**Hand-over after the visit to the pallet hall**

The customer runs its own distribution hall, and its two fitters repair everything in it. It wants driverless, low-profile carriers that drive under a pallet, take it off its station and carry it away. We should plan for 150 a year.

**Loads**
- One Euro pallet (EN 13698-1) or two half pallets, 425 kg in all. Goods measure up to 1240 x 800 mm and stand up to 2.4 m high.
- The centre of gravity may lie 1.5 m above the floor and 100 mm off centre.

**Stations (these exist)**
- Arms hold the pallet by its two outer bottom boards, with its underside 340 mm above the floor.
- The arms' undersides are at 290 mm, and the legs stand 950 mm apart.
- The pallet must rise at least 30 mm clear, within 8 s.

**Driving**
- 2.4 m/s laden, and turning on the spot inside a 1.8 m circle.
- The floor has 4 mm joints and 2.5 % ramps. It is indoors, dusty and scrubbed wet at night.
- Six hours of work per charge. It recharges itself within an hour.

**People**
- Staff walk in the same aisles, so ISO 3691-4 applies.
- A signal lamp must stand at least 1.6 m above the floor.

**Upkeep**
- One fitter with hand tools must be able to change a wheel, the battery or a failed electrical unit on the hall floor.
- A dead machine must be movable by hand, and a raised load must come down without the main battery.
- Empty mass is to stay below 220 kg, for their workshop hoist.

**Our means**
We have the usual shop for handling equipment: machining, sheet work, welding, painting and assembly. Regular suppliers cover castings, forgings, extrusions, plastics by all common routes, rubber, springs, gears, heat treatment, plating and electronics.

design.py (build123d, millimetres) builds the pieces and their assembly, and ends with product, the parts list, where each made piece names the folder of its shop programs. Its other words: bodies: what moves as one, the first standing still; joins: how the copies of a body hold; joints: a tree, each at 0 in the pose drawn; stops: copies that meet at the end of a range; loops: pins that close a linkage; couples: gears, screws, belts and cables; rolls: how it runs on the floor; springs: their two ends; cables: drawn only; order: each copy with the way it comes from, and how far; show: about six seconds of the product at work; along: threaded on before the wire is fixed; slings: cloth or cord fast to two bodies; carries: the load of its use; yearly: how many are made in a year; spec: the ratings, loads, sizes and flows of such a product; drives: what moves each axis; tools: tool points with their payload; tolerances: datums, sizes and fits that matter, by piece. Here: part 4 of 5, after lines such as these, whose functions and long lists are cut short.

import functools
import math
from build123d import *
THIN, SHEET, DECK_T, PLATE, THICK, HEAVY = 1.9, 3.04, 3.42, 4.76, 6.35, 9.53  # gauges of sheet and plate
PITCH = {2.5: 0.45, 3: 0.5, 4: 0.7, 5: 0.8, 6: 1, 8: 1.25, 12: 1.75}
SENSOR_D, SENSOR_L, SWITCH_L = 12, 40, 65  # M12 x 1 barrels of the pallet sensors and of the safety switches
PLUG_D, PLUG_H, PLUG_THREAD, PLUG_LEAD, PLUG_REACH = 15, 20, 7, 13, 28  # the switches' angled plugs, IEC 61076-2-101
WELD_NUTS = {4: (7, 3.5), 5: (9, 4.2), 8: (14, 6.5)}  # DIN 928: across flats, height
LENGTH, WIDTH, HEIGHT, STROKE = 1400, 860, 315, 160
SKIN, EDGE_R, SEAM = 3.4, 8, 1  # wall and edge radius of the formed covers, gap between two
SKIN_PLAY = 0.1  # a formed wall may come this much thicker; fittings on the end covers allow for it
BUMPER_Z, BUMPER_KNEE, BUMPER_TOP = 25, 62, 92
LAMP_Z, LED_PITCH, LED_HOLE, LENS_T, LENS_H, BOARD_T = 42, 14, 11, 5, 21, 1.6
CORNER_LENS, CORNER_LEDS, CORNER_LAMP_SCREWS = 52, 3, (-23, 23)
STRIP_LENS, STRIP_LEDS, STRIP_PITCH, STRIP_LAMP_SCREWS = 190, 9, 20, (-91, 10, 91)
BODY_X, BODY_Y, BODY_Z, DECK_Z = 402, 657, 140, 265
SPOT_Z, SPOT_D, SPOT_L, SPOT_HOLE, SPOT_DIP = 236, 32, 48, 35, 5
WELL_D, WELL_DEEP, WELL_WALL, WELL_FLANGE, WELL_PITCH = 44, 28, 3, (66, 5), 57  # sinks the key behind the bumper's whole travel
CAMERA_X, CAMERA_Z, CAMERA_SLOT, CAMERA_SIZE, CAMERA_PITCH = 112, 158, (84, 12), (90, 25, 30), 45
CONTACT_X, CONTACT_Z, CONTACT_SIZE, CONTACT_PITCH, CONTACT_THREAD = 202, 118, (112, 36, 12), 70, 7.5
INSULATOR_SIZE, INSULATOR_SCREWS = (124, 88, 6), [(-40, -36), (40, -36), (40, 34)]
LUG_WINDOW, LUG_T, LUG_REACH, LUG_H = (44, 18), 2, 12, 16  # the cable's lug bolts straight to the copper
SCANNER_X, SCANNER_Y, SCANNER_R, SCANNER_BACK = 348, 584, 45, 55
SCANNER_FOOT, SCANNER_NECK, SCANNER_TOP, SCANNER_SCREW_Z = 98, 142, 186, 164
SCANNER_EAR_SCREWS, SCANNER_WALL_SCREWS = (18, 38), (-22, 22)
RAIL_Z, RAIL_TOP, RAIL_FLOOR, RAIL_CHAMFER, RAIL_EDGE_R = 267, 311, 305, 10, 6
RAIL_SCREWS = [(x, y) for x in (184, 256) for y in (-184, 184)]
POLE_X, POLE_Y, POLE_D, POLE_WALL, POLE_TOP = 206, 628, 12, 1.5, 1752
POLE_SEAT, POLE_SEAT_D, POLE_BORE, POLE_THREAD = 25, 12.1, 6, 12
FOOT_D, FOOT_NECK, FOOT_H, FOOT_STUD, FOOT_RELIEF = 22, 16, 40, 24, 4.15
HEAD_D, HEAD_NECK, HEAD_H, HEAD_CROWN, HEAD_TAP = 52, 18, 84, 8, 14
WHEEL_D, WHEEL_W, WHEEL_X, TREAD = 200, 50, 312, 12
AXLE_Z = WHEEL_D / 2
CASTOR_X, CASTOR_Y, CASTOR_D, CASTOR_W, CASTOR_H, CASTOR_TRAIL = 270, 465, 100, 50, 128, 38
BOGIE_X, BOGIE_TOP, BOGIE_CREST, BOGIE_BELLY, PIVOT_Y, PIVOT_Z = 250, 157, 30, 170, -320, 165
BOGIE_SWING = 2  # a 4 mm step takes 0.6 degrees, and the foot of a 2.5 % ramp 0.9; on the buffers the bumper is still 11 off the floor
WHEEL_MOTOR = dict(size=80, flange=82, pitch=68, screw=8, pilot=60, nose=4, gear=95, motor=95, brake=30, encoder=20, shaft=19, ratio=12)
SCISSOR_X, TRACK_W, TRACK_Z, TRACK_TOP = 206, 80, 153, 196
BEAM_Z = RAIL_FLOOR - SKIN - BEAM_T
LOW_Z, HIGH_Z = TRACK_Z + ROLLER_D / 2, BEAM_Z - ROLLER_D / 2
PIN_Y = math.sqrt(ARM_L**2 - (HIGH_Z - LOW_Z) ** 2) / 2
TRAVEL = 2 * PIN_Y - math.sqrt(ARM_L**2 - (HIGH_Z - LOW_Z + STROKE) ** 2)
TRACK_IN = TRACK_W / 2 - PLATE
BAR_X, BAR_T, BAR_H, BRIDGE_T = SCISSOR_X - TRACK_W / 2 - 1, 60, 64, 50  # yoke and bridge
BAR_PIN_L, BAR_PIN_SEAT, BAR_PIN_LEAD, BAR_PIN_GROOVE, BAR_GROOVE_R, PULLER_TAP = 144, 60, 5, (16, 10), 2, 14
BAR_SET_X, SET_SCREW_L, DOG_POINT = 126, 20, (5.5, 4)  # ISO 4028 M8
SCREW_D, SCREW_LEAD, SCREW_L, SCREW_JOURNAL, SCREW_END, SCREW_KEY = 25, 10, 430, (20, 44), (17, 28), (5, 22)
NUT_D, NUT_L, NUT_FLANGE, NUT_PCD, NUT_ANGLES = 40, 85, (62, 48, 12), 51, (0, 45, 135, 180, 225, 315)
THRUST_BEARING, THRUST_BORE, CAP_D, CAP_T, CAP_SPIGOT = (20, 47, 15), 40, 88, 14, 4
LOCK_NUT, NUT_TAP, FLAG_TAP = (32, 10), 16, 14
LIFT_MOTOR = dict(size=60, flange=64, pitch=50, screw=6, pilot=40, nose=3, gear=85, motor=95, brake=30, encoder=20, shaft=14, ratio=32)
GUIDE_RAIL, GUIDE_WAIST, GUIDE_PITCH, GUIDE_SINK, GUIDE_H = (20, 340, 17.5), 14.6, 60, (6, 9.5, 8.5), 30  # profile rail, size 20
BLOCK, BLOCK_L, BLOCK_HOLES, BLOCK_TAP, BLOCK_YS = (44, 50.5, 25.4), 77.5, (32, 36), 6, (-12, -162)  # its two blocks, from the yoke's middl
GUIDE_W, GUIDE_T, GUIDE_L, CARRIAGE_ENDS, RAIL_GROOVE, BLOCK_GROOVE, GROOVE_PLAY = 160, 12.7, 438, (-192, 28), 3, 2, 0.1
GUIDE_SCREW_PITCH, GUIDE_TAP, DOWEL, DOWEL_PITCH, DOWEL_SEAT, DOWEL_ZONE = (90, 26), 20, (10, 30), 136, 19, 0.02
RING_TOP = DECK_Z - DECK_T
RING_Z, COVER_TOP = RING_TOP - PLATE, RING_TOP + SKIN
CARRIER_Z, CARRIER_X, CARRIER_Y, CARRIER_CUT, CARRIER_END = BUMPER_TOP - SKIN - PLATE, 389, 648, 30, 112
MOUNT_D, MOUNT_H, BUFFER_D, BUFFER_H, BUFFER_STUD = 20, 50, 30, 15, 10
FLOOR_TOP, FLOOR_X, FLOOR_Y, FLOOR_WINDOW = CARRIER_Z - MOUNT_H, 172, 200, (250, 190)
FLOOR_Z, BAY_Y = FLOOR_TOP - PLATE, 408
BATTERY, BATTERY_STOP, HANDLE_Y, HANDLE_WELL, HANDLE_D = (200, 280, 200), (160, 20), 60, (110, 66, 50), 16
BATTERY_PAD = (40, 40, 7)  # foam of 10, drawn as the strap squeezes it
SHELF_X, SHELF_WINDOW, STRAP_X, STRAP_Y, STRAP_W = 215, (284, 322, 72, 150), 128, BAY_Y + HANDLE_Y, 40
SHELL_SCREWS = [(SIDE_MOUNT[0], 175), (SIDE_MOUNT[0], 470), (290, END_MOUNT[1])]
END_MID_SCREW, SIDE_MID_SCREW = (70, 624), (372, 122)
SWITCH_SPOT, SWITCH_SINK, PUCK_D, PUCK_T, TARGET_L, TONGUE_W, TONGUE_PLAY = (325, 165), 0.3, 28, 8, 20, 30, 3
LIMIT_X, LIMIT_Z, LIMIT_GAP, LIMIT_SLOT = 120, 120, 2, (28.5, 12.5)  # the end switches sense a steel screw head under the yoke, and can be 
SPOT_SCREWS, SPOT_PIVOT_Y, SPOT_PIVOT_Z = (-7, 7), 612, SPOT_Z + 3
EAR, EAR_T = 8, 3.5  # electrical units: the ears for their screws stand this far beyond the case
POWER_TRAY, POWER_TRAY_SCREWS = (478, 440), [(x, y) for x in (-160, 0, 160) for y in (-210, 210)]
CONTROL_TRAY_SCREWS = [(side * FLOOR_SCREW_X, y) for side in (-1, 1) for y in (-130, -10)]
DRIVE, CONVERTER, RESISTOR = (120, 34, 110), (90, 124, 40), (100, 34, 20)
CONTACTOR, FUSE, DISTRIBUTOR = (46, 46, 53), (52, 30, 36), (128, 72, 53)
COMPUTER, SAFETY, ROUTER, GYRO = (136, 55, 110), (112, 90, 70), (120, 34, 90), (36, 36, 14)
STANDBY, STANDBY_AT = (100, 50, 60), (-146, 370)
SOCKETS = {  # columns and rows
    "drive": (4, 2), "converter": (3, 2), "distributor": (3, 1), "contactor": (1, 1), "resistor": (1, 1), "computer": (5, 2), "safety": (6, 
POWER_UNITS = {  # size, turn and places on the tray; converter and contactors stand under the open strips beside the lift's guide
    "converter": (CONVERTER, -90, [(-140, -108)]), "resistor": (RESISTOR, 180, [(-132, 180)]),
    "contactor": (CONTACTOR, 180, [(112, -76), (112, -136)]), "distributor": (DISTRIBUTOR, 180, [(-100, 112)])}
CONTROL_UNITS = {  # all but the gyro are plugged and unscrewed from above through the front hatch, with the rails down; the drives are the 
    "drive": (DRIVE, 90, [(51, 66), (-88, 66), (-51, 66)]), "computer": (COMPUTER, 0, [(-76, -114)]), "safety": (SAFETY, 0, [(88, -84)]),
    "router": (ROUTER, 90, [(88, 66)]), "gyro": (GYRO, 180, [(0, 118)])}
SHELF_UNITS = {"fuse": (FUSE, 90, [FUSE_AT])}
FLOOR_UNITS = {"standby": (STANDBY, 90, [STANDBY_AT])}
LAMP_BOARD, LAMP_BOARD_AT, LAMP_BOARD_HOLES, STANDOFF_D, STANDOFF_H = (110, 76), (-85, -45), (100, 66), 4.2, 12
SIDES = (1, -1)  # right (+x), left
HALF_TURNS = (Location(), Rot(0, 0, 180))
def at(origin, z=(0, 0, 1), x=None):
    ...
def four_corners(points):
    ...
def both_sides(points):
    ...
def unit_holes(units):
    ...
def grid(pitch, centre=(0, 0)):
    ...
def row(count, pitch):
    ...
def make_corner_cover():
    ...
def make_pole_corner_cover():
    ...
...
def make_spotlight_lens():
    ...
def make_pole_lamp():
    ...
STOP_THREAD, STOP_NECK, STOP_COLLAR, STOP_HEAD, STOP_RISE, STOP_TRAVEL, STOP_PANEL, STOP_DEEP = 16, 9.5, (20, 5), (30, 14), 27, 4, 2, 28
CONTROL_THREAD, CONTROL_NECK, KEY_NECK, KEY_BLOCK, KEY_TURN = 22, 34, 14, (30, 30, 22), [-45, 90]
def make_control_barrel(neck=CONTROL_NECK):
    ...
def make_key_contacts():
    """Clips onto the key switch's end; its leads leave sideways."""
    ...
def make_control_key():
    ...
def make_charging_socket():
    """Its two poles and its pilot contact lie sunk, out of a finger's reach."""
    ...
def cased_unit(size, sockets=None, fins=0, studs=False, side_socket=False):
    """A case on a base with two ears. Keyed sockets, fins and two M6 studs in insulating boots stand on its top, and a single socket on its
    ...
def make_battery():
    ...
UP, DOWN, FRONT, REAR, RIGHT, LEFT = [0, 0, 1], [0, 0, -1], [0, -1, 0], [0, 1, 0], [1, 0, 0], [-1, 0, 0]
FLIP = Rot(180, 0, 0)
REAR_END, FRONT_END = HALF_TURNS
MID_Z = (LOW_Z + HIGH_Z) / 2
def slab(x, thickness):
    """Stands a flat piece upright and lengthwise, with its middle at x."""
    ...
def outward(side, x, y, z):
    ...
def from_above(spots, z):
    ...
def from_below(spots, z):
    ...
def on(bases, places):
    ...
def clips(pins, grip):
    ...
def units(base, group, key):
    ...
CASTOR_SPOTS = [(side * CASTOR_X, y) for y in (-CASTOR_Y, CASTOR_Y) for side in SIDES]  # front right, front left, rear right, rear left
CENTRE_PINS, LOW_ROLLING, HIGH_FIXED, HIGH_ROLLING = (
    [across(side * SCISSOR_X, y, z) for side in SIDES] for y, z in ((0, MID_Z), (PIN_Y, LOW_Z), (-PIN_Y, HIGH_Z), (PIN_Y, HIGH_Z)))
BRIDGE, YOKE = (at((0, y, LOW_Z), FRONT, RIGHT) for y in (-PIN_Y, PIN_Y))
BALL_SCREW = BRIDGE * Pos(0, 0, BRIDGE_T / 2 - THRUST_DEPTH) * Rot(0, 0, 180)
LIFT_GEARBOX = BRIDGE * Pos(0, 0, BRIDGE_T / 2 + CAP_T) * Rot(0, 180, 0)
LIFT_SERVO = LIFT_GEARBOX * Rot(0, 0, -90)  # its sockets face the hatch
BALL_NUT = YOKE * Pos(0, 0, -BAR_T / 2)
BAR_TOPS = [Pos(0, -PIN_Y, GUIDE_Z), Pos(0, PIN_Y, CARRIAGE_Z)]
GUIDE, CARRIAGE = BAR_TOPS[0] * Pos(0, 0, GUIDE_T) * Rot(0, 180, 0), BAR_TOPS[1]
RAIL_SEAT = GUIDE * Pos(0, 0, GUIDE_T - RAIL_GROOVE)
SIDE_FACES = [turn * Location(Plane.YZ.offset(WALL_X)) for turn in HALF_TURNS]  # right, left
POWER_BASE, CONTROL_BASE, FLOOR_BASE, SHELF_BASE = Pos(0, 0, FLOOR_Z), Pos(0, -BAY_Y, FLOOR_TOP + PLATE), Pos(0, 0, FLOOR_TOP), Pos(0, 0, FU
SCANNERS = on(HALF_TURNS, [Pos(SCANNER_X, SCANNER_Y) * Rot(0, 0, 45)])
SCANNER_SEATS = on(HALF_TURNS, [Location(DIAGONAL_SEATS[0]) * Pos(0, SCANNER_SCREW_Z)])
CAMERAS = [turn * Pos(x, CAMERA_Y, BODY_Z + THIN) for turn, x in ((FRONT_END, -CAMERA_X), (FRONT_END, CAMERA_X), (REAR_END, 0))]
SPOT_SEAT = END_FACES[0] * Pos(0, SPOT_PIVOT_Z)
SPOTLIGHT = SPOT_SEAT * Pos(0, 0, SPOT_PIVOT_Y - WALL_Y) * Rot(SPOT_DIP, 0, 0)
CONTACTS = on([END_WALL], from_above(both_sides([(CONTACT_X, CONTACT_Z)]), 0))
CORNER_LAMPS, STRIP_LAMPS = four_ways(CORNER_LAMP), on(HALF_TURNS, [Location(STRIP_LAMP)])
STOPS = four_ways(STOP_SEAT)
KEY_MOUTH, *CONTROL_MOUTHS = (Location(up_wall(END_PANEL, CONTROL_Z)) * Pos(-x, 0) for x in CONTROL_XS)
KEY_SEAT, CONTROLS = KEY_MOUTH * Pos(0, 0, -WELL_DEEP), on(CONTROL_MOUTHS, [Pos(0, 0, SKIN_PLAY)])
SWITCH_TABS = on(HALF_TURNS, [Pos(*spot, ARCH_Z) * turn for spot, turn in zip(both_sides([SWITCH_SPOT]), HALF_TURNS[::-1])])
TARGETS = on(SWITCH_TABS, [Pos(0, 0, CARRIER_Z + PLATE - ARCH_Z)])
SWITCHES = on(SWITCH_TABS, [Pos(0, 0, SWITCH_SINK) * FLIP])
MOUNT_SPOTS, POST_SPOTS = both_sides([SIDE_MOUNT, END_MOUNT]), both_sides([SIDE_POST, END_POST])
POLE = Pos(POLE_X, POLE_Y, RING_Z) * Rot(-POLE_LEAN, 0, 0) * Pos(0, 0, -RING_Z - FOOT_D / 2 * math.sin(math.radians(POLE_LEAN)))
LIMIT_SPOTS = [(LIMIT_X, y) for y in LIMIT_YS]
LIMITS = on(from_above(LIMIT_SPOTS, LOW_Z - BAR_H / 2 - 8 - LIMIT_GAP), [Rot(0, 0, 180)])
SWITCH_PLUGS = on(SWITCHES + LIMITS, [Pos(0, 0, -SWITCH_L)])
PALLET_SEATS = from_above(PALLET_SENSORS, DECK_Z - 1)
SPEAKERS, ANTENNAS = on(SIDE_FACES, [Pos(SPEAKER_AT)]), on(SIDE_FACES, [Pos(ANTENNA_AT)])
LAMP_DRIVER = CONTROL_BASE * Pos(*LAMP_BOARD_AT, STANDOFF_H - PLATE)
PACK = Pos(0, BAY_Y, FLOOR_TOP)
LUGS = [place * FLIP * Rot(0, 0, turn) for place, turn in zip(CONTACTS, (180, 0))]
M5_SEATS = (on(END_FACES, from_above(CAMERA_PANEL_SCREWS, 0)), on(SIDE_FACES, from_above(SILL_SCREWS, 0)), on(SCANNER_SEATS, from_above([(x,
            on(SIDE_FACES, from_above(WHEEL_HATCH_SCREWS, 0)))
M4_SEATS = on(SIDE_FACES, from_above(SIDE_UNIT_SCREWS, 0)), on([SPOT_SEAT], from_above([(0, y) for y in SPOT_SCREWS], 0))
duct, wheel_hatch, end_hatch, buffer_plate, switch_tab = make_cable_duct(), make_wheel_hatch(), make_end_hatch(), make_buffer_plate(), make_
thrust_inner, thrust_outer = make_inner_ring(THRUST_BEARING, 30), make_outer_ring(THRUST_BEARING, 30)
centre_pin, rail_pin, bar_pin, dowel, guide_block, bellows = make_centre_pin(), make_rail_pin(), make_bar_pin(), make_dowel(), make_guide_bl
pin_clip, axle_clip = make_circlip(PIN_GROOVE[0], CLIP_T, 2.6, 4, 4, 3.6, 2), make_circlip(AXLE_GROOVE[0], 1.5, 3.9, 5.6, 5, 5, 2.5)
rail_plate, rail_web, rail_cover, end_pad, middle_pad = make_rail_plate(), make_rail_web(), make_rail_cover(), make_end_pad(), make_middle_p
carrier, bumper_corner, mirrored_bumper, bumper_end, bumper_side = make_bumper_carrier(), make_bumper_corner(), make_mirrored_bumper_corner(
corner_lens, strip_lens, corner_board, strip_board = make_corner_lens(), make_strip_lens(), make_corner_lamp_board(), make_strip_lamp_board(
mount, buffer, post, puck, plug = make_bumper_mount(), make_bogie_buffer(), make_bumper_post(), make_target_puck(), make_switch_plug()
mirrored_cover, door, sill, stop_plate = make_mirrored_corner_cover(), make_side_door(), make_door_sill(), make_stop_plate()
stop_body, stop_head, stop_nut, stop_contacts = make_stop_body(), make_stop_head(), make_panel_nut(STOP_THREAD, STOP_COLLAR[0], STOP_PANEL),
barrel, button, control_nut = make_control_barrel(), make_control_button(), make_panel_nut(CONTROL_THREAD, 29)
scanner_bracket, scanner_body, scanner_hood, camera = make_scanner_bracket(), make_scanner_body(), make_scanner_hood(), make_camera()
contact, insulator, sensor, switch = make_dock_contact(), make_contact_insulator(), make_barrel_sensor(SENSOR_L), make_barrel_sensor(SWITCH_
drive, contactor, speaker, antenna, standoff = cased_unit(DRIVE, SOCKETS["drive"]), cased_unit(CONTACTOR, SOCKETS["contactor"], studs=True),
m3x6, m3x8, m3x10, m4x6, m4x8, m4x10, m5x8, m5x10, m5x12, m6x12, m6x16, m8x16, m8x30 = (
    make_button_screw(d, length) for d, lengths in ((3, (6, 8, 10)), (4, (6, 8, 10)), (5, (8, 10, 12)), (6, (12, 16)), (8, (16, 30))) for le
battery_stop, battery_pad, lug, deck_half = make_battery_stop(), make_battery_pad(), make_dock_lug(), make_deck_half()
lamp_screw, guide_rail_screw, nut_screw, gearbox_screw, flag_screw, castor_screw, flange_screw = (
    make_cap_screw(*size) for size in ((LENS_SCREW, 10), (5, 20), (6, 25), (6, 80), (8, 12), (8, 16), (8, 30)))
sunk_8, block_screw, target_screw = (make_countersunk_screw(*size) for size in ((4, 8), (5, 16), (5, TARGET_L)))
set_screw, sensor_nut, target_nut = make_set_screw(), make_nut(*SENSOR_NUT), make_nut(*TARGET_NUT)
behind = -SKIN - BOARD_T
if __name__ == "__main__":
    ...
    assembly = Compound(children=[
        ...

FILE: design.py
        *[bar * at((side * BAR_SET_X, 0, bay * BAR_PIN_GROOVE[0] / 2), (0, 0, bay)) * set_screw for bar, bay in ((BRIDGE, -1), (YOKE, 1)) for side in SIDES],  # Set screw
        GUIDE * make_guide_plate(),  # Guide plate-1
        RAIL_SEAT * Pos(0, GUIDE_RAIL_Y) * make_guide_rail(),  # Guide rail-1
        *[place * guide_rail_screw for place in on([RAIL_SEAT], from_above(GUIDE_RAIL_SCREWS, GUIDE_RAIL[2] - GUIDE_SINK[2]))],  # Guide rail screw
        *[RAIL_SEAT * Pos(0, 2 * PIN_Y + y) * guide_block for y in BLOCK_YS],  # Guide block
        CARRIAGE * make_carriage_plate(),  # Carriage plate-1
        *[place * block_screw for place in on([CARRIAGE], from_below(BLOCK_SCREWS, 0))],  # Block screw
        *[place * m8x30 for place in on(BAR_TOPS, from_above(GUIDE_SCREWS, GUIDE_T))],  # Guide screw
        *[place * dowel for place in on(BAR_TOPS, from_above(DOWELS, -DOWEL_SEAT))],  # Dowel
        *[BALL_SCREW * Pos(0, 0, k * THRUST_BEARING[2]) * thrust_outer for k in (0, 1)],  # Thrust bearing outer ring
        *[BALL_SCREW * Pos(0, 0, k * THRUST_BEARING[2]) * thrust_inner for k in (0, 1)],  # Thrust bearing inner ring
        BALL_SCREW * make_ball_screw(),  # Ball screw-1
        BALL_NUT * make_ball_nut(),  # Ball nut-1
        *[place * nut_screw for place in on([BALL_NUT], from_below(NUT_HOLES, -NUT_FLANGE[2]))],  # Nut screw
        BALL_SCREW * Pos(0, 0, 2 * THRUST_BEARING[2]) * make_lock_nut(),  # Lock nut-1
        BALL_SCREW * SCREW_KEY_SEAT * make_key(SCREW_KEY),  # Screw key-1
        BRIDGE * Pos(0, 0, BRIDGE_T / 2) * make_bearing_cap(),  # Bearing cap-1
        LIFT_GEARBOX * make_gear_case(LIFT_MOTOR),  # Lift gearbox-1
        LIFT_GEARBOX * make_lift_gear_output(),  # Lift gear output-1
        LIFT_SERVO * make_motor_case(LIFT_MOTOR),  # Lift motor case-1
        LIFT_SERVO * make_motor_stator(LIFT_MOTOR),  # Lift motor stator-1
        LIFT_SERVO * make_motor_rotor(LIFT_MOTOR),  # Lift motor rotor-1
        LIFT_SERVO * make_motor_brake(LIFT_MOTOR),  # Lift brake-1
        LIFT_SERVO * make_motor_encoder(LIFT_MOTOR),  # Lift encoder-1
        *[place * gearbox_screw for place in on([BRIDGE], from_below(grid([LIFT_MOTOR["pitch"]] * 2), -BRIDGE_T / 2))],  # Gearbox screw
        *[place * switch for place in LIMITS],  # Limit switch
        *[turn * Pos(0, 0, BEAM_Z) * rail_plate for turn in HALF_TURNS],  # Rail plate
        *[slab(side * SCISSOR_X + way * (TRACK_IN + PLATE / 2), PLATE) * rail_web for side in SIDES for way in SIDES],  # Rail web
        *[place * rail_pin for place in HIGH_FIXED + HIGH_ROLLING],  # Rail pin
        *[place * pin_clip for place in clips(HIGH_FIXED + HIGH_ROLLING, RAIL_GRIP)],  # Rail circlip
        *[turn * rail_cover for turn in HALF_TURNS],  # Rail cover
        *[place * sunk_8 for place in on(HALF_TURNS, from_above(RAIL_SCREWS, RAIL_FLOOR))],  # Rail screw
        *[place * end_pad for place in on(HALF_TURNS, [Pos(0, 0, RAIL_FLOOR), Pos(0, 0, HEIGHT) * FLIP])],  # End pad
        *[turn * Pos(0, 0, RAIL_FLOOR) * middle_pad for turn in HALF_TURNS],  # Middle pad
        *[Pos(side * SCISSOR_X, 0, DECK_Z) * bellows for side in SIDES],  # Bellows

        POWER_BASE * Pos(0, 0, -PLATE) * make_power_tray(),  # Power tray-1
        *[place * cased_unit(CONVERTER, SOCKETS["converter"], fins=9) for place in units(POWER_BASE, POWER_UNITS, "converter")],  # Converter
        *[place * contactor for place in units(POWER_BASE, POWER_UNITS, "contactor")],  # Contactor
        *[place * cased_unit(DISTRIBUTOR, SOCKETS["distributor"], studs=True) for place in units(POWER_BASE, POWER_UNITS, "distributor")],  # Distribution unit
        *[place * cased_unit(RESISTOR, SOCKETS["resistor"], fins=9) for place in units(POWER_BASE, POWER_UNITS, "resistor")],  # Braking resistor
        *[place * m4x8 for place in on([POWER_BASE], from_above(unit_holes(POWER_UNITS), EAR_T))],  # Power unit screw
        *[place * m5x10 for place in from_below(POWER_TRAY_SCREWS, FLOOR_Z - PLATE)],  # Power tray screw
        CONTROL_BASE * Pos(0, 0, -PLATE) * make_control_tray(),  # Control tray-1
        *[place * drive for place in units(CONTROL_BASE, CONTROL_UNITS, "drive")],  # Servo drive
        *[place * cased_unit(COMPUTER, SOCKETS["computer"], fins=12) for place in units(CONTROL_BASE, CONTROL_UNITS, "computer")],  # Computer
        *[place * cased_unit(SAFETY, SOCKETS["safety"]) for place in units(CONTROL_BASE, CONTROL_UNITS, "safety")],  # Safety controller
        *[place * cased_unit(ROUTER, SOCKETS["router"]) for place in units(CONTROL_BASE, CONTROL_UNITS, "router")],  # Router
        *[place * cased_unit(GYRO, side_socket=True) for place in units(CONTROL_BASE, CONTROL_UNITS, "gyro")],  # Inertial sensor
        *[place * m4x8 for place in on([CONTROL_BASE], from_above(unit_holes(CONTROL_UNITS), EAR_T))],  # Control unit screw
        *[place * standoff for place in on([CONTROL_BASE], from_above(grid(LAMP_BOARD_HOLES, LAMP_BOARD_AT), -PLATE))],  # Standoff
        LAMP_DRIVER * make_lamp_driver_board(),  # Lamp driver board-1
        *[place * m3x6 for place in on([CONTROL_BASE], from_above(grid(LAMP_BOARD_HOLES, LAMP_BOARD_AT), STANDOFF_H - PLATE + BOARD_T))],  # Board screw
        *[place * m5x10 for place in on([CONTROL_BASE], from_above(CONTROL_TRAY_SCREWS, 0))],  # Control tray screw
        *[place * cased_unit(FUSE, studs=True) for place in units(SHELF_BASE, SHELF_UNITS, "fuse")],  # Main fuse
        *[place * m4x8 for place in on([SHELF_BASE], from_above(unit_holes(SHELF_UNITS), EAR_T))],  # Fuse screw
        PACK * make_battery(),  # Battery-1
        Pos(0, STRAP_Y) * make_battery_strap(),  # Battery strap-1
        *[Pos(side * (BATTERY[0] - BATTERY_PAD[0] - 10) / 2, STRAP_Y, STRAP_Z) * battery_pad for side in SIDES],  # Battery pad
        *[place * m6x12 for place in from_above(both_sides([(STRAP_X, STRAP_Y)]), CASTOR_H + HEAVY + SHEET)],  # Strap screw
        *[place * cased_unit(STANDBY, SOCKETS["standby"]) for place in units(FLOOR_BASE, FLOOR_UNITS, "standby")],  # Standby battery
        *[place * m4x8 for place in on([FLOOR_BASE], from_above(unit_holes(FLOOR_UNITS), EAR_T))],  # Standby screw

        *[place * scanner_bracket for place in SCANNER_SEATS],  # Scanner bracket
        *[place * Pos(0, 0, SHEET) * m5x12 for place in M5_SEATS[2]],  # Scanner bracket screw
        *[place * scanner_body for place in SCANNERS],  # Scanner
        *[place * scanner_hood for place in SCANNERS],  # Scanner hood
        *[place * at((-back, side * (SCANNER_R + SHEET), SCANNER_SCREW_Z), (0, side, 0)) * m5x8 for place in SCANNERS for side in SIDES for back in SCANNER_EAR_SCREWS],  # Scanner screw
        FRONT_END * make_front_camera_panel(),  # Front camera panel-1
        make_rear_camera_panel(),  # Rear camera panel-1
        *[place * camera for place in CAMERAS],  # Camera
        *[place * m4x6 for place in on(CAMERAS, from_below(row(2, CAMERA_PITCH), -THIN))],  # Camera screw
        *[place * Pos(0, 0, THIN) * m5x10 for place in M5_SEATS[0]],  # Camera panel screw
        SPOT_SEAT * make_spot_bracket(),  # Spot bracket-1
        *[place * Pos(0, 0, THIN) * m4x10 for place in M4_SEATS[1]],  # Spot bracket screw
        SPOTLIGHT * make_spotlight(),  # Spotlight-1
        SPOTLIGHT * make_spotlight_lens(),  # Spotlight lens-1
        *[outward(side, SPOT_D / 2 + 2 + THIN, -SPOT_PIVOT_Y, SPOT_PIVOT_Z) * m4x6 for side in SIDES],  # Spotlight screw
        *[place * contact for place in CONTACTS],  # Dock contact
        *[place * insulator for place in (CONTACTS[0] * Pos(0, 0, -INSULATOR_SIZE[2]), CONTACTS[1] * Rot(0, 180, 0))],  # Contact insulator
        *[place * m5x12 for place in on(CONTACTS, from_below(row(2, CONTACT_PITCH), -INSULATOR_SIZE[2]))],  # Contact screw
        *[place * Pos(side * x, y, -INSULATOR_SIZE[2]) * FLIP * m3x10 for place, side in zip(CONTACTS, SIDES) for x, y in INSULATOR_SCREWS],  # Insulator screw
        *[place * lug for place in LUGS],  # Dock lug
        *[place * Pos(0, 0, LUG_T) * m5x8 for place in LUGS],  # Lug screw
        *[place * sensor for place in PALLET_SEATS],  # Pallet sensor
        *[place * sensor_nut for place in from_above(LIMIT_SPOTS, LIMIT_Z) + from_below(LIMIT_SPOTS, LIMIT_Z - SHEET) + from_below(PALLET_SENSORS, RING_TOP - PLATE) + on(SWITCH_TABS, [Pos(0, 0, PLATE)])],  # Sensor nut
        *[place * speaker for place in SPEAKERS],  # Speaker
        *[place * antenna for place in ANTENNAS],  # Antenna
        *[place * Pos(0, 0, EAR_T) * m4x10 for place in M4_SEATS[0]],  # Side unit screw
        *[place * wheel_hatch for place in SIDE_FACES],  # Wheel hatch
        *[place * Pos(0, 0, THIN) * m5x10 for place in M5_SEATS[3]],  # Wheel hatch screw
        *[turn * sill for turn in HALF_TURNS],  # Door sill
        *[place * Pos(0, 0, 2 * THIN) * m5x12 for place in M5_SEATS[1]],  # Sill screw

        *[place * switch for place in SWITCHES],  # Bumper switch
        *[place * plug for place in SWITCH_PLUGS],  # Switch plug
        *[place * puck for place in TARGETS],  # Target puck
        *[place * Pos(0, 0, PUCK_T) * target_screw for place in TARGETS],  # Target screw
        *[place * Pos(0, 0, -PLATE) * FLIP * target_nut for place in TARGETS],  # Target nut
        *[turn * Pos(0, 0, CARRIER_Z) * carrier for turn in HALF_TURNS],  # Bumper carrier
        *[turn * bumper_corner for turn in HALF_TURNS],  # Bumper corner
        *[turn * mirrored_bumper for turn in HALF_TURNS],  # Mirrored bumper corner
        *[turn * bumper_end for turn in HALF_TURNS],  # Bumper end
        *[turn * bumper_side for turn in HALF_TURNS],  # Bumper side
        *[place * m4x8 for place in on(HALF_TURNS, from_above(both_sides([*SHELL_SCREWS, END_MID_SCREW]), BUMPER_TOP)) + from_above(four_corners([SIDE_MID_SCREW]), BUMPER_TOP)],  # Bumper screw
        *[place * mount for place in on(HALF_TURNS, from_above(MOUNT_SPOTS, FLOOR_TOP))],  # Bumper mount
        *[place * m6x16 for place in on(HALF_TURNS, from_above(MOUNT_SPOTS, BUMPER_TOP))],  # Upper mount screw
        *[place * m6x12 for place in on(HALF_TURNS, from_below(MOUNT_SPOTS, FLOOR_Z))],  # Lower mount screw
        *[place * post for place in on(HALF_TURNS, from_above(POST_SPOTS, CARRIER_Z))],  # Bumper post
        *[place * m6x16 for place in on(HALF_TURNS, from_above(POST_SPOTS, CARRIER_Z + PLATE))],  # Post screw
        *[place * corner_lens for place in CORNER_LAMPS],  # Corner lens
        *[place * Pos(0, 0, behind) * corner_board for place in CORNER_LAMPS],  # Corner lamp board
        *[place * lamp_screw for place in on(CORNER_LAMPS, from_below([(x, 0) for x in CORNER_LAMP_SCREWS], behind))],  # Corner lamp screw
        *[place * Pos(0, 0, SKIN_PLAY) * strip_lens for place in STRIP_LAMPS],  # Strip lens
        *[place * Pos(0, 0, behind) * strip_board for place in STRIP_LAMPS],  # Strip lamp board
        *[place * lamp_screw for place in on(STRIP_LAMPS, from_below([(x, 0) for x in STRIP_LAMP_SCREWS], behind))],  # Strip lamp screw

        make_pole_corner_cover(),  # Pole corner cover-1
        FRONT_END * make_corner_cover(),  # Corner cover-1
        *[turn * mirrored_cover for turn in HALF_TURNS],  # Mirrored corner cover
        FRONT_END * make_front_panel(),  # Front panel-1
        make_rear_panel(),  # Rear panel-1
        *[turn * door for turn in HALF_TURNS],  # Side door
        *[place * sunk_8 for place in from_above(COVER_SCREW_SPOTS, COVER_TOP)],  # Cover screw
        *[turn * Pos(0, 0, RING_TOP) * deck_half for turn in HALF_TURNS],  # Deck half
        Pos(0, 0, RING_TOP) * make_deck_hatch(),  # Deck hatch-1
        *[place * sunk_8 for place in from_above(DECK_SCREWS, DECK_Z)],  # Deck screw
        *[turn * Pos(0, 0, RING_TOP) * end_hatch for turn in HALF_TURNS],  # End hatch
        *[place * sunk_8 for place in from_above(HATCH_SCREWS, DECK_Z)],  # Hatch screw
        *[place * stop_plate for place in STOPS],  # Stop plate
        *[place * stop_body for place in STOPS],  # Stop button body
        *[place * stop_head for place in STOPS],  # Stop button head
        *[place * Pos(0, 0, STOP_PANEL - SKIN) * stop_nut for place in STOPS],  # Stop button nut
        *[place * stop_contacts for place in STOPS],  # Stop button contacts
        KEY_MOUTH * Pos(0, 0, -SKIN) * make_key_well(),  # Key well-1
        *[place * m3x8 for place in on([KEY_MOUTH], from_above(row(2, WELL_PITCH), SKIN_PLAY))],  # Key well screw
        KEY_SEAT * make_control_barrel(KEY_NECK),  # Key switch-1
        KEY_SEAT * make_key_contacts(),  # Key contacts-1
        KEY_SEAT * make_control_key(),  # Key-1
        *[place * barrel for place in CONTROLS[:3]],  # Push button barrel
        *[place * button for place in CONTROLS[:3]],  # Push button
        CONTROLS[3] * make_charging_socket(),  # Charging socket-1
        *[place * control_nut for place in (KEY_SEAT * Pos(0, 0, -WELL_WALL), *on(CONTROL_MOUTHS, [Pos(0, 0, -SKIN)]))],  # Control nut
        POLE * Pos(0, 0, FOOT_Z) * make_pole_foot(),  # Pole foot-1
        POLE * Pos(0, 0, POLE_Z) * make_pole(),  # Pole-1
        POLE * Pos(0, 0, POLE_TOP - HEAD_H) * make_pole_head(),  # Pole head-1
        POLE * Pos(0, 0, POLE_TOP) * make_pole_lamp(),  # Pole lamp-1
    ])


# ---------------------------------------------------------------- the product
def c(name, *numbers):
    return [f"{name}-{n}" for n in numbers]


def run(name, count, batch=0):
    """The first count copies of a piece, or a later batch of as many."""
    return c(name, *range(batch * count + 1, (batch + 1) * count + 1))


def made(material, finish, *names, **more):
    return {name: {"folder": name.lower().replace(" ", "_"), "material": material, "finish": finish, **more} for name in names}


def bought(what, material, finish, grams, **more):
    return {"bought": what, "material": material, "finish": finish, "grams": grams, **more}


def standard(size, *names, **more):
    return {name: {"bought": size, **more} for name in names}


def thread(male, d, start, end, pitch=None):
    return {"male": male, "d": d, "pitch": pitch or PITCH[d], "from": list(start), "to": list(end)}


def axial(male, d, z0, z1, pitch=None, spots=((0, 0),)):
    return [thread(male, d, (x, y, z0), (x, y, z1), pitch) for x, y in spots]


def gearmotor(use, m, what, grams):
    looks = (("gearbox", "steel", "blackened steel"), ("gear output", "steel", "bright steel"), ("motor case", "aluminium", "black paint"), ("motor stator", "copper", "copper"),
             ("motor rotor", "steel", "bright steel"), ("brake", "steel", "zinc steel"), ("encoder", "plastic", "black plastic"))
    pieces = {f"{use} {part}": bought(what, material, finish, g) for (part, material, finish), g in zip(looks, grams)}
    pieces[f"{use} gearbox"]["threads"] = axial(False, m["screw"], 0, 2 - FLANGE_T, spots=grid([m["pitch"]] * 2))
    return pieces


def gearmotor_copies(use, n):
    return [f"{use} {part}-{n}" for part in ("gearbox", "gear output", "motor case", "motor stator", "motor rotor", "brake", "encoder")]


def put(names, way=None, travel=40, **more):
    return {"put": names, "from": [round(v, 5) for v in way], "travel": travel, **more} if way is not None else {"put": names, **more}


def group(name, steps, way=None, travel=40, **more):
    return [{"group": name, "steps": steps}, put([f"@{name}"], way, travel, **more)]


def facing(place, sign=1):
    return list(place.z_axis.direction * sign)


def hinge(name, parent, point, axis, span=None, **more):
    return {"name": name, "type": "hinge", "on": parent, "moves": name, "at": list(point), "axis": axis, **({"range": span} if span else {}), **more}


STEEL, STRONG, SHAFT, ALU_SHEET, ALU, HARD_ALU = "mild steel S235", "structural steel S355", "alloy steel 42CrMo4", "aluminium 5052-H32", "aluminium 6061-T6", "aluminium 7075-T6"
COVER_GREY, FRAME_BLACK = "#353b3d plastic", "#1d2022 paint"
HANDS = (("right", 1, 1), ("left", -1, 2))  # name, side, number of the copy
CASTOR_NAMES = ("front right", "front left", "rear right", "rear left")
STOP_NAMES = ("rear right", "rear left", "front left", "front right")
CASTOR = "heavy-duty swivel castor, top plate 100 x 85, 100 x 50 polyurethane, 350 kg at 10 km/h"
WHEEL = "drive wheel 200 x 50, polyurethane on aluminium, flange mount, 500 kg"
BALL_SCREW_UNIT = "ball screw and nut 25 x 10, thread 430 long, 29 kN, with wipers, ends machined to drawing"
GUIDE_UNIT = "linear guide, profile rail 20 x 340 with two carriages, 17.8 kN each, sealed"
THRUST = "angular contact ball screw support bearing 20 x 47 x 15, sealed"
SCANNER = "safety laser scanner 270 deg, 24 V 4 W, PL d, protective field 5 m, range data by Ethernet"
STOP = "emergency stop button 16 mm, 30 mm head, twist release, 2 NC"
KEY_SWITCH = "barrel key switch M22, 4 positions, maintained, with a clip-on block of 4 contacts, 24 V 3 A"
PUSH_BUTTON = "barrel push button M22, spring return, 2 NO and 1 positively driven NC, 24 V 2 A"
SAFETY_SWITCH = f"inductive safety switch M12, {SWITCH_L} long, 24 V, 4 mm, flush, PL d, two outputs, IP67"
SPOT = "green LED floor spotlight 12 V 3 W"
PANEL_THREAD = axial(True, CONTROL_THREAD, 0, -CONTROL_NECK, 1.5)

BARREL_THREAD = axial(True, SENSOR_D, 0, -SENSOR_L, 1)
CORNER_COVERS = ("Pole corner cover-1", "Mirrored corner cover-1", "Corner cover-1", "Mirrored corner cover-2")
BUMPER_CORNERS = ("Bumper corner-1", "Mirrored bumper corner-1", "Bumper corner-2", "Mirrored bumper corner-2")

PIECES = {
    **made(STEEL, FRAME_BLACK, "Bulkhead", "Side wall", "Front wall", "Rear wall", "Floor", "Castor shelf", "Limit bracket", "Mount tab", "Buffer tab", "Top ring",
           "Buffer plate", "Switch tab", "Cable duct", "Wheel hatch", "Castor pad", "Pivot boss", "Battery strap", "Battery stop", "Fuse shelf", "Spring spigot"),
    **made(STEEL, FRAME_BLACK, "Pole socket", threads=axial(False, POLE_THREAD, 0, SOCKET_L)),
    **made(STRONG, FRAME_BLACK, "Track plate", "Inner track web", "Outer track web", "Pivot lug", "Bogie arm", "Rail plate", "Rail web", "Spring seat", "Spring bridge"),
    **made("spring steel", "blackened spring steel", "Bogie spring"),
    **made(STRONG, "zinc steel", "Scissor arm", "Outer tie", "Inner tie"),
    **made(SHAFT, "blackened steel", "Bogie pin", "Centre pin", "Rail pin", "Bar pin", "Roller", "Wide roller"),
    **made("steel C45", "blackened steel", "Axle"),
    **made(ALU, "aluminium", "Bearing housing", "Inner spacer", "Outer spacer", "Bearing sleeve", "Bearing cap", "Arm spacer", "Guide plate", "Carriage plate", "Bumper post"),
    **made(HARD_ALU, "aluminium", "Bridge", "Yoke"),
    **made(ALU, "black paint", "Pole head", "Key well"),
    **made("free-cutting steel 11SMnPb30", "blackened steel", "Pole foot", threads=axial(True, POLE_THREAD, -FOOT_STUD, -FOOT_RELIEF)),
    **made(ALU_SHEET, "aluminium", "Power tray", "Control tray", "Bumper carrier", "Splash wall"),
    **made(ALU_SHEET, "#353b3d paint", "Deck half", "Deck hatch", "End hatch", "Front camera panel", "Rear camera panel", "Door sill", "Scanner bracket", "Spot bracket"),
    **made("ABS", COVER_GREY, "Corner cover", "Pole corner cover", "Mirrored corner cover", "Front panel", "Rear panel", "Side door",
           "Bumper corner", "Mirrored bumper corner", "Bumper end", "Bumper side"),
    **made("ABS", "#2a2e30 plastic", "Rail cover"),
    **made("ABS", "#f2b71c plastic", "Stop plate"),
    **made("rubber NBR", "#5a5a54 rubber", "End pad", "Middle pad"),
    **made("PC", "#2f6bff plastic", "Corner lens", "Strip lens"),
    **made("acetal (POM)", "black plastic", "Contact insulator", "Target puck"),
    **made("copper", "nickel", "Dock contact"),
    **made("FR4", "green", "Corner lamp board", "Strip lamp board", "Lamp driver board"),

    **gearmotor("Wheel", WHEEL_MOTOR, "planetary gearbox 12:1 with brushless servo motor 48 V 750 W 2.4 N m, spring brake 3 N m and two encoders", (1900, 1000, 600, 1250, 650, 550, 90)),
    **gearmotor("Lift", LIFT_MOTOR, "planetary gearbox 32:1, hollow shaft, with brushless servo motor 48 V 400 W 1.27 N m, spring brake 2 N m and two encoders", (900, 450, 330, 650, 330, 300, 60)),
    "Wheel core": bought(WHEEL, "aluminium", "aluminium", 950),
    "Tyre": bought(WHEEL, "polyurethane rubber", "#2b2b2b rubber", 430),
    "Castor plate": bought(CASTOR, "zinc steel", "zinc steel", 500),
    "Castor fork": bought(CASTOR, "zinc steel", "zinc steel", 750),
    "Castor wheel": bought(CASTOR, "rubber", "#2b2b2b rubber", 600),
    "Wheel bearing outer ring": bought("ball bearing 6907 2RS, 35 x 55 x 10", "bearing steel", "bright steel", 48),
    "Wheel bearing inner ring": bought("ball bearing 6907 2RS, 35 x 55 x 10", "bearing steel", "bright steel", 27),
    "Thrust bearing outer ring": bought(THRUST, "bearing steel", "bright steel", 90),
    "Thrust bearing inner ring": bought(THRUST, "bearing steel", "bright steel", 45),
    "Ball screw": bought(BALL_SCREW_UNIT, "bearing steel", "bright steel", 1660, threads=axial(True, SCREW_D, 0, -SCREW_L, SCREW_LEAD) + axial(True, SCREW_JOURNAL[0], 29, SCREW_JOURNAL[1], 1)),
    "Ball nut": bought(BALL_SCREW_UNIT, "bearing steel", "grey steel", 572, threads=axial(False, SCREW_D, -NUT_FLANGE[2], NUT_L - NUT_FLANGE[2], SCREW_LEAD)),
    "Guide rail": bought(GUIDE_UNIT, "bearing steel", "bright steel", 750),
    "Guide block": bought(GUIDE_UNIT, "bearing steel", "grey steel", 300, threads=axial(False, 5, GUIDE_H, GUIDE_H - BLOCK_TAP, spots=grid(BLOCK_HOLES))),
    "Set screw": bought("set screw with dog point ISO 4028 M8 x 20", "steel", "blackened steel", 6, threads=axial(True, 8, DOG_POINT[1], SET_SCREW_L)),
    "Bellows": bought("lift table bellows 92 x 788 inside, 220 extended, coated fabric with stiffened folds", "fabric", "black fabric", 420),
    "Lock nut": bought("slotted bearing lock nut M20 x 1 with locking insert", "steel", "blackened steel", 35, threads=axial(False, SCREW_JOURNAL[0], 0, LOCK_NUT[1], 1)),
    "Axle key": bought("parallel key DIN6885 A 6 x 6 x 25, steel C45", "steel C45", "bright steel", 6.7),
    "Screw key": bought("parallel key DIN6885 A 5 x 5 x 22, steel C45", "steel C45", "bright steel", 4.1),
    "Axle circlip": bought("shaft circlip DIN 471 35 x 1.5, groove 33 x 1.6", "spring steel", "blackened spring steel", 4, flexible=True),
    **{name: bought("shaft circlip DIN 471 20 x 1.2, groove 19 x 1.3", "spring steel", "blackened spring steel", 1.3, flexible=True) for name in ("Bogie circlip", "Centre circlip", "Rail circlip")},
    **{name: bought(what, "mild steel strip with sintered bronze and PTFE lining", "tin-plated steel", grams) for name, what, grams in (
        ("Arm bush", "flanged composite bush 20 x 23 x 11.5, flange 30", 12), ("Roller bush", "wrapped composite bush 20 x 23 x 20", 15),
        *[(name, "flanged composite bush 20 x 23 x 21.5, flange 30", 20) for name in ("Bogie bush", "Spacer bush")])},
    "Bumper mount": bought("rubber buffer mount 20 x 50 M6, 40 Shore A, two tapped holes", "rubber", "black rubber", 28, threads=axial(False, 6, 0, 10) + axial(False, 6, MOUNT_H, MOUNT_H - 10)),
    "Bogie buffer": bought("stop buffer 30 x 15 M8, 90 Shore A, 5 kN, one stud 10 mm", "polyurethane rubber", "black rubber", 24, threads=axial(True, 8, BUFFER_H, BUFFER_H + BUFFER_STUD)),
    "Pole": bought(f"pultruded glass-fibre tube 12 x 9, cut to {POLE_L:.0f}", "glass-fibre polyester", "black plastic", 133),
    **{name: bought(f"square weld nut DIN 928 M{d}", "mild steel", FRAME_BLACK, grams, threads=axial(False, d, 0, WELD_NUTS[d][1])) for name, d, grams in (("Small weld nut", 4, 1), ("Large weld nut", 5, 2), ("Hoist nut", 8, 7))},
    "Grommet": bought("rubber grommet for a 40 mm hole, 40 x 32, 3 mm panel", "rubber", "black rubber", 5),
    "Lamp grommet": bought("rubber grommet for a 30 mm hole, 30 x 24, 3 mm panel", "rubber", "black rubber", 3),
    "Switch grommet": bought("rubber grommet for a 20 mm hole, 20 x 10, 5 mm panel", "rubber", "black rubber", 2.5),
    **{name: bought(f"rubber edge trim, U section for {sheet} mm sheet, cut to length", "rubber", "black rubber", grams) for name, sheet, grams in (
        ("End way trim", 3, 4), ("Power way trim", 5, 8), ("Side way trim", 5, 4), ("Splash way trim", 2, 6))},
    "Battery pad": bought("self-adhesive EPDM foam pad 40 x 40, squeezed by 30 %", "foam", "black rubber", 2.5),
    "Dock lug": bought("tubular cable lug 16 mm2 M5, angled 90 deg", "copper", "tin-plated steel", 8),

    "Battery": bought("lithium iron phosphate battery 48 V 40 Ah with two handles, BMS, protection, thermistors, shunt, key input and a charger input fused 30 A", "steel", "#2c4a78 paint", 24000),
    "Standby battery": bought("nickel metal hydride standby battery 24 V 2 Ah with trickle charger and an output fused 3 A", "plastic", "grey plastic", 650),
    "Servo drive": bought("servo drive 48 V, 25 A rated, 60 A peak, CAN, safe torque off, brake output, isolated 24 V brake release input, dynamic brake by jumper", "aluminium", "#30343a paint", 520),
    "Converter": bought("DC converter 48 V to 24 V 8 A and 12 V 3 A, fused outputs", "aluminium", "aluminium", 560),
    "Contactor": bought("DC contactor 48 V 100 A, coil 24 V, with pre-charge relay and terminal boots", "plastic", "black plastic", 260),
    "Main fuse": bought("covered fuse holder with MIDI fuse 100 A 58 V DC and terminal boots", "plastic", "black plastic", 110),
    "Distribution unit": bought("power distribution unit 48 V 100 A, three outputs on self-resetting 25 A breakers, terminal boots", "plastic", "grey plastic", 420),
    "Braking resistor": bought("braking resistor 2.2 ohm 100 W, aluminium case", "aluminium", "gold", 150),
    "Computer": bought("fanless computer 24 V 35 W, Ethernet, 6 x USB 3, RS-485 and CAN", "aluminium", "#30343a paint", 1200),
    "Safety controller": bought("safety controller 24 V 5 W, PL e, with speed monitor for three axes", "plastic", "yellow plastic", 450),
    "Router": bought("Wi-Fi router 802.11ac 24 V 6 W with 4-port Ethernet switch", "aluminium", "grey paint", 290),
    "Inertial sensor": bought("inertial sensor 5 V, USB", "aluminium", "orange paint", 30),
    "Speaker": bought("active USB loudspeaker with amplifier, 5 V 3 W", "plastic", "black plastic", 180),
    "Antenna": bought("Wi-Fi antenna 2.4 and 5 GHz, screw mount", "plastic", "black plastic", 30),
    "Scanner": bought(SCANNER, "aluminium", "yellow paint", 600, threads=[thread(False, 5, (-back, side * SCANNER_R, SCANNER_SCREW_Z), (-back, side * (SCANNER_R - 8), SCANNER_SCREW_Z)) for side in SIDES for back in SCANNER_EAR_SCREWS]),
    "Scanner hood": bought(SCANNER, "PC", "black plastic", 200),
    "Camera": bought("3D depth camera, USB 3, 5 V 3 W", "aluminium", "#0c0d10 paint", 75, threads=axial(False, 4, 0, 6, spots=row(2, CAMERA_PITCH))),
    "Spotlight": bought(SPOT, "aluminium", "black paint", 70, threads=[thread(False, 4, (side * (SPOT_D / 2 + 2), 0, 0), (side * (SPOT_D / 2 - 4), 0, 0)) for side in SIDES]),
    "Spotlight lens": bought(SPOT, "PC", "#2bf05a plastic", 6),
    "Pole lamp": bought("LED signal lamp 12 V 1 W, M12 stem", "PC", "white plastic", 12, threads=axial(True, POLE_THREAD, 0, -10)),
    **{name: bought(SAFETY_SWITCH, "brass", "nickel", 30, threads=axial(True, SENSOR_D, 0, -SWITCH_L, 1)) for name in ("Limit switch", "Bumper switch")},
    "Switch plug": bought("angled sensor plug M12, A-coded, 4 poles, IP67", "plastic", "black plastic", 12, threads=axial(False, SENSOR_D, 0, PLUG_THREAD, 1)),
    "Pallet sensor": bought("diffuse optical sensor M12, 24 V", "brass", "black plastic", 25, threads=BARREL_THREAD),
    "Stop button body": bought(STOP, "pa6", "black plastic", 5, threads=axial(True, STOP_THREAD, -STOP_NECK, -0.5, 1)),
    "Stop button head": bought(STOP, "pa6", "#d2232e plastic", 6),
    "Stop button nut": bought(STOP, "pa6", "grey plastic", 1.5, threads=axial(False, STOP_THREAD, -STOP_PANEL - 3.9, -STOP_PANEL, 1)),
    "Stop button contacts": bought(STOP, "pa6", "grey plastic", 5),
    "Key switch": bought(KEY_SWITCH, "pa6", "black plastic", 18, threads=axial(True, CONTROL_THREAD, 0, -KEY_NECK, 1.5)),
    "Key contacts": bought(KEY_SWITCH, "pa6", "grey plastic", 25),
    "Key": bought(KEY_SWITCH, "zinc alloy", "chrome", 24),
    "Push button barrel": bought(PUSH_BUTTON, "pa6", "black plastic", 22, threads=PANEL_THREAD),
    "Push button": bought(PUSH_BUTTON, "pa6", "blue plastic", 4),
    "Charging socket": bought("touch-proof panel charging socket M22, 2 poles 48 V 30 A and pilot", "pa6", "black plastic", 35, threads=PANEL_THREAD),
    "Control nut": bought("panel ring nut M22 x 1.5", "pa6", "grey plastic", 2.5, threads=axial(False, CONTROL_THREAD, 0, -4, 1.5)),

    # The screws of bogies, castors and lift, and those of the dock lugs, go in with medium thread-locker, which has no join here
    **standard("STANDOFF M3x12", "Standoff"),
    **standard("ISO7380 M3x6", "Board screw"),
    **standard("ISO7380 M3x8", "Key well screw", finish="blackened steel"),
    **standard("ISO7380 M3x10", "Insulator screw"),
    **standard("ISO7380 M4x6", "Camera screw", "Spotlight screw", "Splash wall screw"),
    **standard("ISO7380 M4x8", "Power unit screw", "Control unit screw", "Standby screw", "Fuse screw", "Bumper screw", finish="blackened steel"),
    **standard("ISO7380 M4x10", "Spot bracket screw", "Side unit screw"),
    **standard("ISO7380 M5x8", "Scanner screw", "Lug screw"),
    **standard("ISO7380 M5x10", "Power tray screw", "Control tray screw", "Camera panel screw", "Wheel hatch screw", finish="blackened steel"),
    **standard("ISO7380 M5x12", "Contact screw", "Scanner bracket screw", "Sill screw"),
    **standard("ISO7380 M6x12", "Strap screw", "Lower mount screw", finish="blackened steel"),
    **standard("ISO7380 M6x16", "Upper mount screw", "Post screw", finish="blackened steel"),
    **standard("ISO7380 M8x16", "Wheel screw", finish="blackened steel"),
    **standard("ISO7380 M8x30", "Guide screw"),
    **standard("ISO4762 M2.5x10", "Corner lamp screw", "Strip lamp screw"),
    **standard("ISO4762 M5x20", "Guide rail screw"),
    **standard("ISO4762 M6x25", "Nut screw"),
    **standard("ISO4762 M6x80", "Gearbox screw"),
    **standard("ISO4762 M8x12", "Flag screw"),
    **standard("ISO4762 M8x16", "Castor screw"),
    **standard("ISO4762 M8x30", "Flange screw"),
    **standard("ISO2338 10x30", "Dowel"),
    **standard("ISO4032 M5", "Target nut"),
    **standard("ISO4035 M12x1", "Sensor nut"),
    **standard("ISO10642 M4x8", "Rail screw", "Cover screw", "Deck screw", "Hatch screw", finish="blackened steel"),
    **standard("ISO10642 M5x16", "Block screw"),
    **standard(f"ISO10642 M5x{TARGET_L}", "Target screw"),
}

BODIES = {
    "frame": [],
    "yoke": ["Yoke-1", "Flag screw-1", "Ball nut-1", *run("Nut screw", 6), *c("Bar pin", 3, 4), *c("Set screw", 3, 4),
             "Carriage plate-1", *run("Guide block", 2), *run("Block screw", 8), *run("Guide screw", 4, 1), *run("Dowel", 2, 1)],
    "lift screw": ["Ball screw-1", *run("Thrust bearing inner ring", 2), "Lock nut-1", "Screw key-1", "Lift gear output-1"],
    "lift rotor": ["Lift motor rotor-1"],
}
JOINTS = [
    {"name": "yoke", "type": "slide", "on": "frame", "moves": "yoke", "at": [0, PIN_Y, LOW_Z], "axis": FRONT, "range": [0, TRAVEL]},
    hinge("lift screw", "frame", (0, -PIN_Y, LOW_Z), REAR),
    hinge("lift rotor", "frame", (0, -PIN_Y, LOW_Z), REAR),
]
COUPLES = [
    {"follows": "lift screw", "drive": "yoke", "ratio": 360 / SCREW_LEAD, "between": ["Ball screw-1", "Ball nut-1"], "unit": True},
    {"follows": "lift rotor", "drive": "lift screw", "ratio": LIFT_MOTOR["ratio"], "between": ["Lift motor rotor-1", "Lift gear output-1"], "unit": True},
]
LOOPS, END_STOPS = [], [{"joint": "yoke", "at": 0, "between": ["Yoke-1", "Bulkhead-1"]}, {"joint": "yoke", "at": TRAVEL, "between": ["Bar pin-3", "Inner track web-1"]}]

WALL_NUTS = {  # by wall, and on a side wall those of its cut corner last
    "Front wall-1": [run("Large weld nut", 3) + c("Small weld nut", 9, 10)], "Rear wall-1": [run("Large weld nut", 3, 1)],
    **{f"Side wall-{n}": [run("Large weld nut", 2, n + 2) + run("Large weld nut", 2, n + 6) + run("Small weld nut", 4, n - 1), run("Large weld nut", 2, n + 4)] for _, _, n in HANDS}}
WALL_TABS = {1: c("Switch tab", 1, 4), 2: c("Switch tab", 2, 3)}

# MIG seams, stitched on the thin walls; the scissors' ties and the springs' spigots are plug welded, and the nuts projection welded
JOINS = [["Limit bracket-1", "Track plate-1", "weld"], ["Pole socket-1", "Top ring-1", "weld"], ["Pole-1", "Pole foot-1", "glue"], ["Pole-1", "Pole head-1", "glue"],
         *[[stop, "Floor-1", "weld"] for stop in run("Battery stop", 2)], *[[foam, "Battery strap-1", "glue"] for foam in run("Battery pad", 2)],
         *[[nut, wall, "weld"] for wall, nuts in WALL_NUTS.items() for batch in nuts for nut in batch],
         *[[tab_copy, f"Bulkhead-{k + 1}", "weld"] for k in range(2) for tab_copy in run("Mount tab", 2, k)],
         ["Fuse shelf-1", "Rear wall-1", "weld"], *[[nut, "Top ring-1", "weld"] for nut in run("Hoist nut", 4)],
         *[[pin, bar, "press"] for k, bar in enumerate(("Bridge-1", "Yoke-1")) for pin in run("Dowel", 2, k)],
         *[[standoff_copy, "Control tray-1", "press"] for standoff_copy in run("Standoff", 4)],
         *[[f"Stop plate-{n}", cover, "glue"] for n, cover in enumerate(CORNER_COVERS, 1)]]

for hand, side, n in HANDS:
    k, x, end_wall_copy = n - 1, side * SCISSOR_X, ("Rear wall-1", "Front wall-1")[n - 1]
    pull_arms, pivot_arms, motor = run("Scissor arm", 2, k), run("Scissor arm", 2, k + 2), gearmotor_copies("Wheel", n)
    BODIES |= {
        f"{hand} bogie": [f"Bogie arm-{n}", f"Castor pad-{n}", f"Pivot boss-{n}", *run("Bogie bush", 2, k), f"Bearing housing-{n}", *run("Wheel bearing outer ring", 2, k), f"Outer spacer-{n}", f"Bearing sleeve-{n}",
                          *[part for part in motor if "output" not in part and "rotor" not in part], *run("Flange screw", 4, k), f"Castor plate-{n}", *run("Castor screw", 4, k),
                          f"Spring seat-{n}", f"Spring spigot-{n}"],
        f"{hand} wheel": [f"Axle-{n}", *run("Wheel bearing inner ring", 2, k), f"Inner spacer-{n}", f"Axle circlip-{n}", f"Axle key-{n}", f"Wheel gear output-{n}",
                          f"Wheel core-{n}", f"Tyre-{n}", *run("Wheel screw", 6, k)],
        f"{hand} rotor": [f"Wheel motor rotor-{n}"],
        f"{hand} pull arms": [*pull_arms, *run("Outer tie", 2, k), *run("Arm bush", 6, k), f"Centre pin-{n}", *run("Centre circlip", 2, k)],
        f"{hand} pivot arms": [*pivot_arms, *run("Inner tie", 2, k), *run("Arm bush", 2, k + 6), *run("Arm spacer", 4, k), *run("Spacer bush", 4, k), f"Rail pin-{n + 2}", *run("Rail circlip", 2, k + 2)],
        f"{hand} rail": [f"Rail plate-{n}", *run("Rail web", 2, k), f"Rail pin-{n}", *run("Rail circlip", 2, k), f"Rail cover-{n}", *run("Rail screw", 4, k), *run("End pad", 2, k), f"Middle pad-{n}"],
        f"{hand} low roller": [f"Wide roller-{n}", *run("Roller bush", 2, n)],
        f"{hand} high roller": [f"Roller-{n}", f"Roller bush-{n}"],
    }
    JOINTS += [
        hinge(f"{hand} bogie", "frame", (side * BOGIE_X, PIVOT_Y, PIVOT_Z), RIGHT, [-BOGIE_SWING, BOGIE_SWING], holds_by="load"),
        hinge(f"{hand} wheel", f"{hand} bogie", (side * WHEEL_X, 0, AXLE_Z), RIGHT),
        hinge(f"{hand} rotor", f"{hand} bogie", (side * WHEEL_X, 0, AXLE_Z), RIGHT),
        hinge(f"{hand} pivot arms", "frame", (x, -PIN_Y, LOW_Z), RIGHT),
        hinge(f"{hand} low roller", "yoke", (x, PIN_Y, LOW_Z), RIGHT),
        hinge(f"{hand} high roller", f"{hand} pivot arms", (x, PIN_Y, HIGH_Z), RIGHT),
    ]
    COUPLES.append({"follows": f"{hand} rotor", "drive": f"{hand} wheel", "ratio": WHEEL_MOTOR["ratio"], "between": [f"Wheel motor rotor-{n}", f"Wheel gear output-{n}"], "unit": True})
    LOOPS += [{"between": [f"{hand} pull arms", f"{hand} pivot arms"], "at": [x, 0, MID_Z], "axis": RIGHT},
              {"between": [f"{hand} rail", f"{hand} pivot arms"], "at": [x, PIN_Y, HIGH_Z], "axis": RIGHT, "type": "slot", "along": REAR}]
    if n == 1:
        JOINTS += [{"name": "lift", "type": "slide", "on": "frame", "moves": "right rail", "at": [x, -PIN_Y, HIGH_Z], "axis": UP, "range": [0, STROKE]}]
        JOINTS += [hinge(f"{hand} pull arms", "yoke", (x, PIN_Y, LOW_Z), RIGHT)]
        LOOPS[-1] = {"between": [f"{hand} rail", f"{hand} pull arms"], "at": [x, -PIN_Y, HIGH_Z], "axis": RIGHT}
    else:
        JOINTS += [hinge(f"{hand} pull arms", "yoke", (x, PIN_Y, LOW_Z), RIGHT), hinge(f"{hand} rail", f"{hand} pull arms", (x, -PIN_Y, HIGH_Z), RIGHT)]
    END_STOPS += [{"joint": f"{hand} bogie", "at": swing, "between": [f"Bogie arm-{n}", buffer_copy]} for swing, buffer_copy in zip((-BOGIE_SWING, BOGIE_SWING), run("Bogie buffer", 2, k))]
    webs = [f"Inner track web-{n}", f"Outer track web-{n}"]
    seams = [*[(web, part) for web in webs for part in (*run("Track plate", 2, k), *run("Bulkhead", 2))], *[(lug_copy, "Bulkhead-2") for lug_copy in run("Pivot lug", 2, k)],
             *[(f"Side wall-{n}", part) for part in (*run("Bulkhead", 2), "Front wall-1", "Rear wall-1", f"Castor shelf-{n}", "Top ring-1", *WALL_TABS[n], f"Cable duct-{n}", f"Buffer plate-{n}")],
             (f"Floor-{n}", f"Bulkhead-{n}"), (f"Floor-{n}", end_wall_copy), ("Top ring-1", end_wall_copy), (f"Castor shelf-{n}", "Bulkhead-1"), (f"Castor shelf-{n}", "Rear wall-1"),
             (f"Buffer plate-{n}", "Front wall-1"), (f"Buffer tab-{n}", webs[1]), (f"Castor pad-{n}", f"Bogie arm-{n}"), (f"Pivot boss-{n}", f"Bogie arm-{n}"),
             (f"Pivot lug-{2 * k + 1}", f"Side wall-{n}"), *[(f"Spring bridge-{n}", part) for part in (webs[1], f"Side wall-{n}", f"Spring spigot-{n + 2}")],
             *[(f"Spring seat-{n}", part) for part in (f"Bogie arm-{n}", f"Spring spigot-{n}")],
             *[(web, f"Rail plate-{n}") for web in run("Rail web", 2, k)],
             *[(bar, plate) for kind, plates in (("Outer tie", pull_arms), ("Inner tie", pivot_arms)) for bar in run(kind, 2, k) for plate in plates]]
    JOINS += [[a, b, "weld"] for a, b in seams]
    JOINS += [[bush, f"Pivot boss-{n}", "press"] for bush in run("Bogie bush", 2, k)] + [[inner, f"Axle-{n}", "press"] for inner in run("Wheel bearing inner ring", 2, k)]
    JOINS += [[f"Bellows-{n}", plate, "glue"] for plate in (f"Deck half-{n}", f"Rail plate-{n}")]
    JOINS += [[rubber, f"Rail cover-{n}", "glue"] for rubber in (*run("End pad", 2, k), f"Middle pad-{n}")]
    JOINS += [[bush, f"Wide roller-{n}", "press"] for bush in run("Roller bush", 2, n)] + [[f"Roller bush-{n}", f"Roller-{n}", "press"]]
for k in range(4):
    JOINS += [[bush, f"Scissor arm-{k + 1}", "press"] for bush in run("Arm bush", 3, k)] + [[bush, f"Scissor arm-{k + 5}", "press"] for bush in (f"Arm bush-{k + 13}", *run("Spacer bush", 2, k))]
    JOINS += [[bush, spacer, "press"] for bush, spacer in zip(run("Spacer bush", 2, k), run("Arm spacer", 2, k))]

for n, (name, (x, y)) in enumerate(zip(CASTOR_NAMES, CASTOR_SPOTS), 1):
    BODIES |= {f"{name} swivel": [f"Castor fork-{n}"], f"{name} castor": [f"Castor wheel-{n}"]}
    JOINTS += [hinge(f"{name} swivel", ("right bogie", "left bogie", "frame", "frame")[n - 1], (x, y, CASTOR_H), UP),
               hinge(f"{name} castor", f"{name} swivel", (x, y + CASTOR_TRAIL, CASTOR_D / 2), RIGHT)]

for n, (name, place) in enumerate(zip(STOP_NAMES, STOPS), 1):
    BODIES[f"{name} stop"] = [f"Stop button head-{n}"]
    JOINTS.append({"name": f"{name} stop", "type": "slide", "on": "frame", "moves": f"{name} stop", "at": list((place * Pos(0, 0, STOP_RISE)).position), "axis": facing(place, -1),
                   "range": [0, STOP_TRAVEL], "holds_by": [f"Stop button head-{n}", f"Stop button body-{n}"]})

BODIES["key"] = ["Key-1"]  # release, off, manual, automatic
JOINTS.append(hinge("key", "frame", KEY_SEAT.position, facing(KEY_SEAT, -1), KEY_TURN, holds_by=["Key-1", "Key switch-1"]))


def castor_steps(n):
    return [put([f"Castor {part}-{n}" for part in ("plate", "fork", "wheel")], DOWN, 140),
            *[put(run("Castor screw", 2, 2 * n - 2 + k), path=[[0, 0, -45], [side * 20, 0, 0], [0, 0, -90]]) for k, side in enumerate(SIDES)]]


def bogie_steps(hand, side, n):
    """The frame is held down, and the bogie jacked up against its spring until the pin goes in."""
    k, out, inward = n - 1, [side, 0, 0], [-side, 0, 0]
    bearings = [[f"Wheel bearing {race} ring-{2 * k + j}" for race in ("outer", "inner")] for j in (1, 2)]
    clips_way = zip(run("Bogie circlip", 2, k), (RIGHT, LEFT))
    return [
        *group(f"{hand} bogie", [
            put([f"Bogie arm-{n}"]), put([f"Pivot boss-{n}"], out, 30), put([f"Castor pad-{n}"], DOWN), put([f"Spring seat-{n}"], out), put([f"Spring spigot-{n}"], UP),
            put([f"Bogie bush-{2 * k + 1}"], out, 30), put([f"Bogie bush-{2 * k + 2}"], inward, 30),
            *group(f"{hand} hub", [put([f"Bearing housing-{n}"]), put(bearings[0], inward, 70), put([f"Axle-{n}"], out, 70), put([f"Inner spacer-{n}", f"Outer spacer-{n}"], inward, 60),
                                   put(bearings[1], inward), put([f"Axle circlip-{n}"], inward, 25), put([f"Bearing sleeve-{n}"], inward, 25)], out, 20),
            *group(f"{hand} gearmotor", [put(gearmotor_copies("Wheel", n)), put([f"Axle key-{n}"], DOWN, 20)], inward, 50),
            put(run("Flange screw", 4, k), out, 80), put([f"Wheel core-{n}", f"Tyre-{n}"], out, 60), put(run("Wheel screw", 6, k), out, 25), *castor_steps(n),
            put([f"Bogie spring-{n}"], UP)], DOWN, 220),
        put([f"Bogie pin-{n}"], out, 120), *[put([clip], way, 10) for clip, way in clips_way]]


def arm_frame(kind, batch, k, bushes):
    first, second = run("Scissor arm", 2, batch)
    return [put([first]), put(run(kind, 2, k), LEFT, 20), put([second], LEFT, 20), put(bushes[0], RIGHT, 15), put(bushes[1], LEFT, 15)]
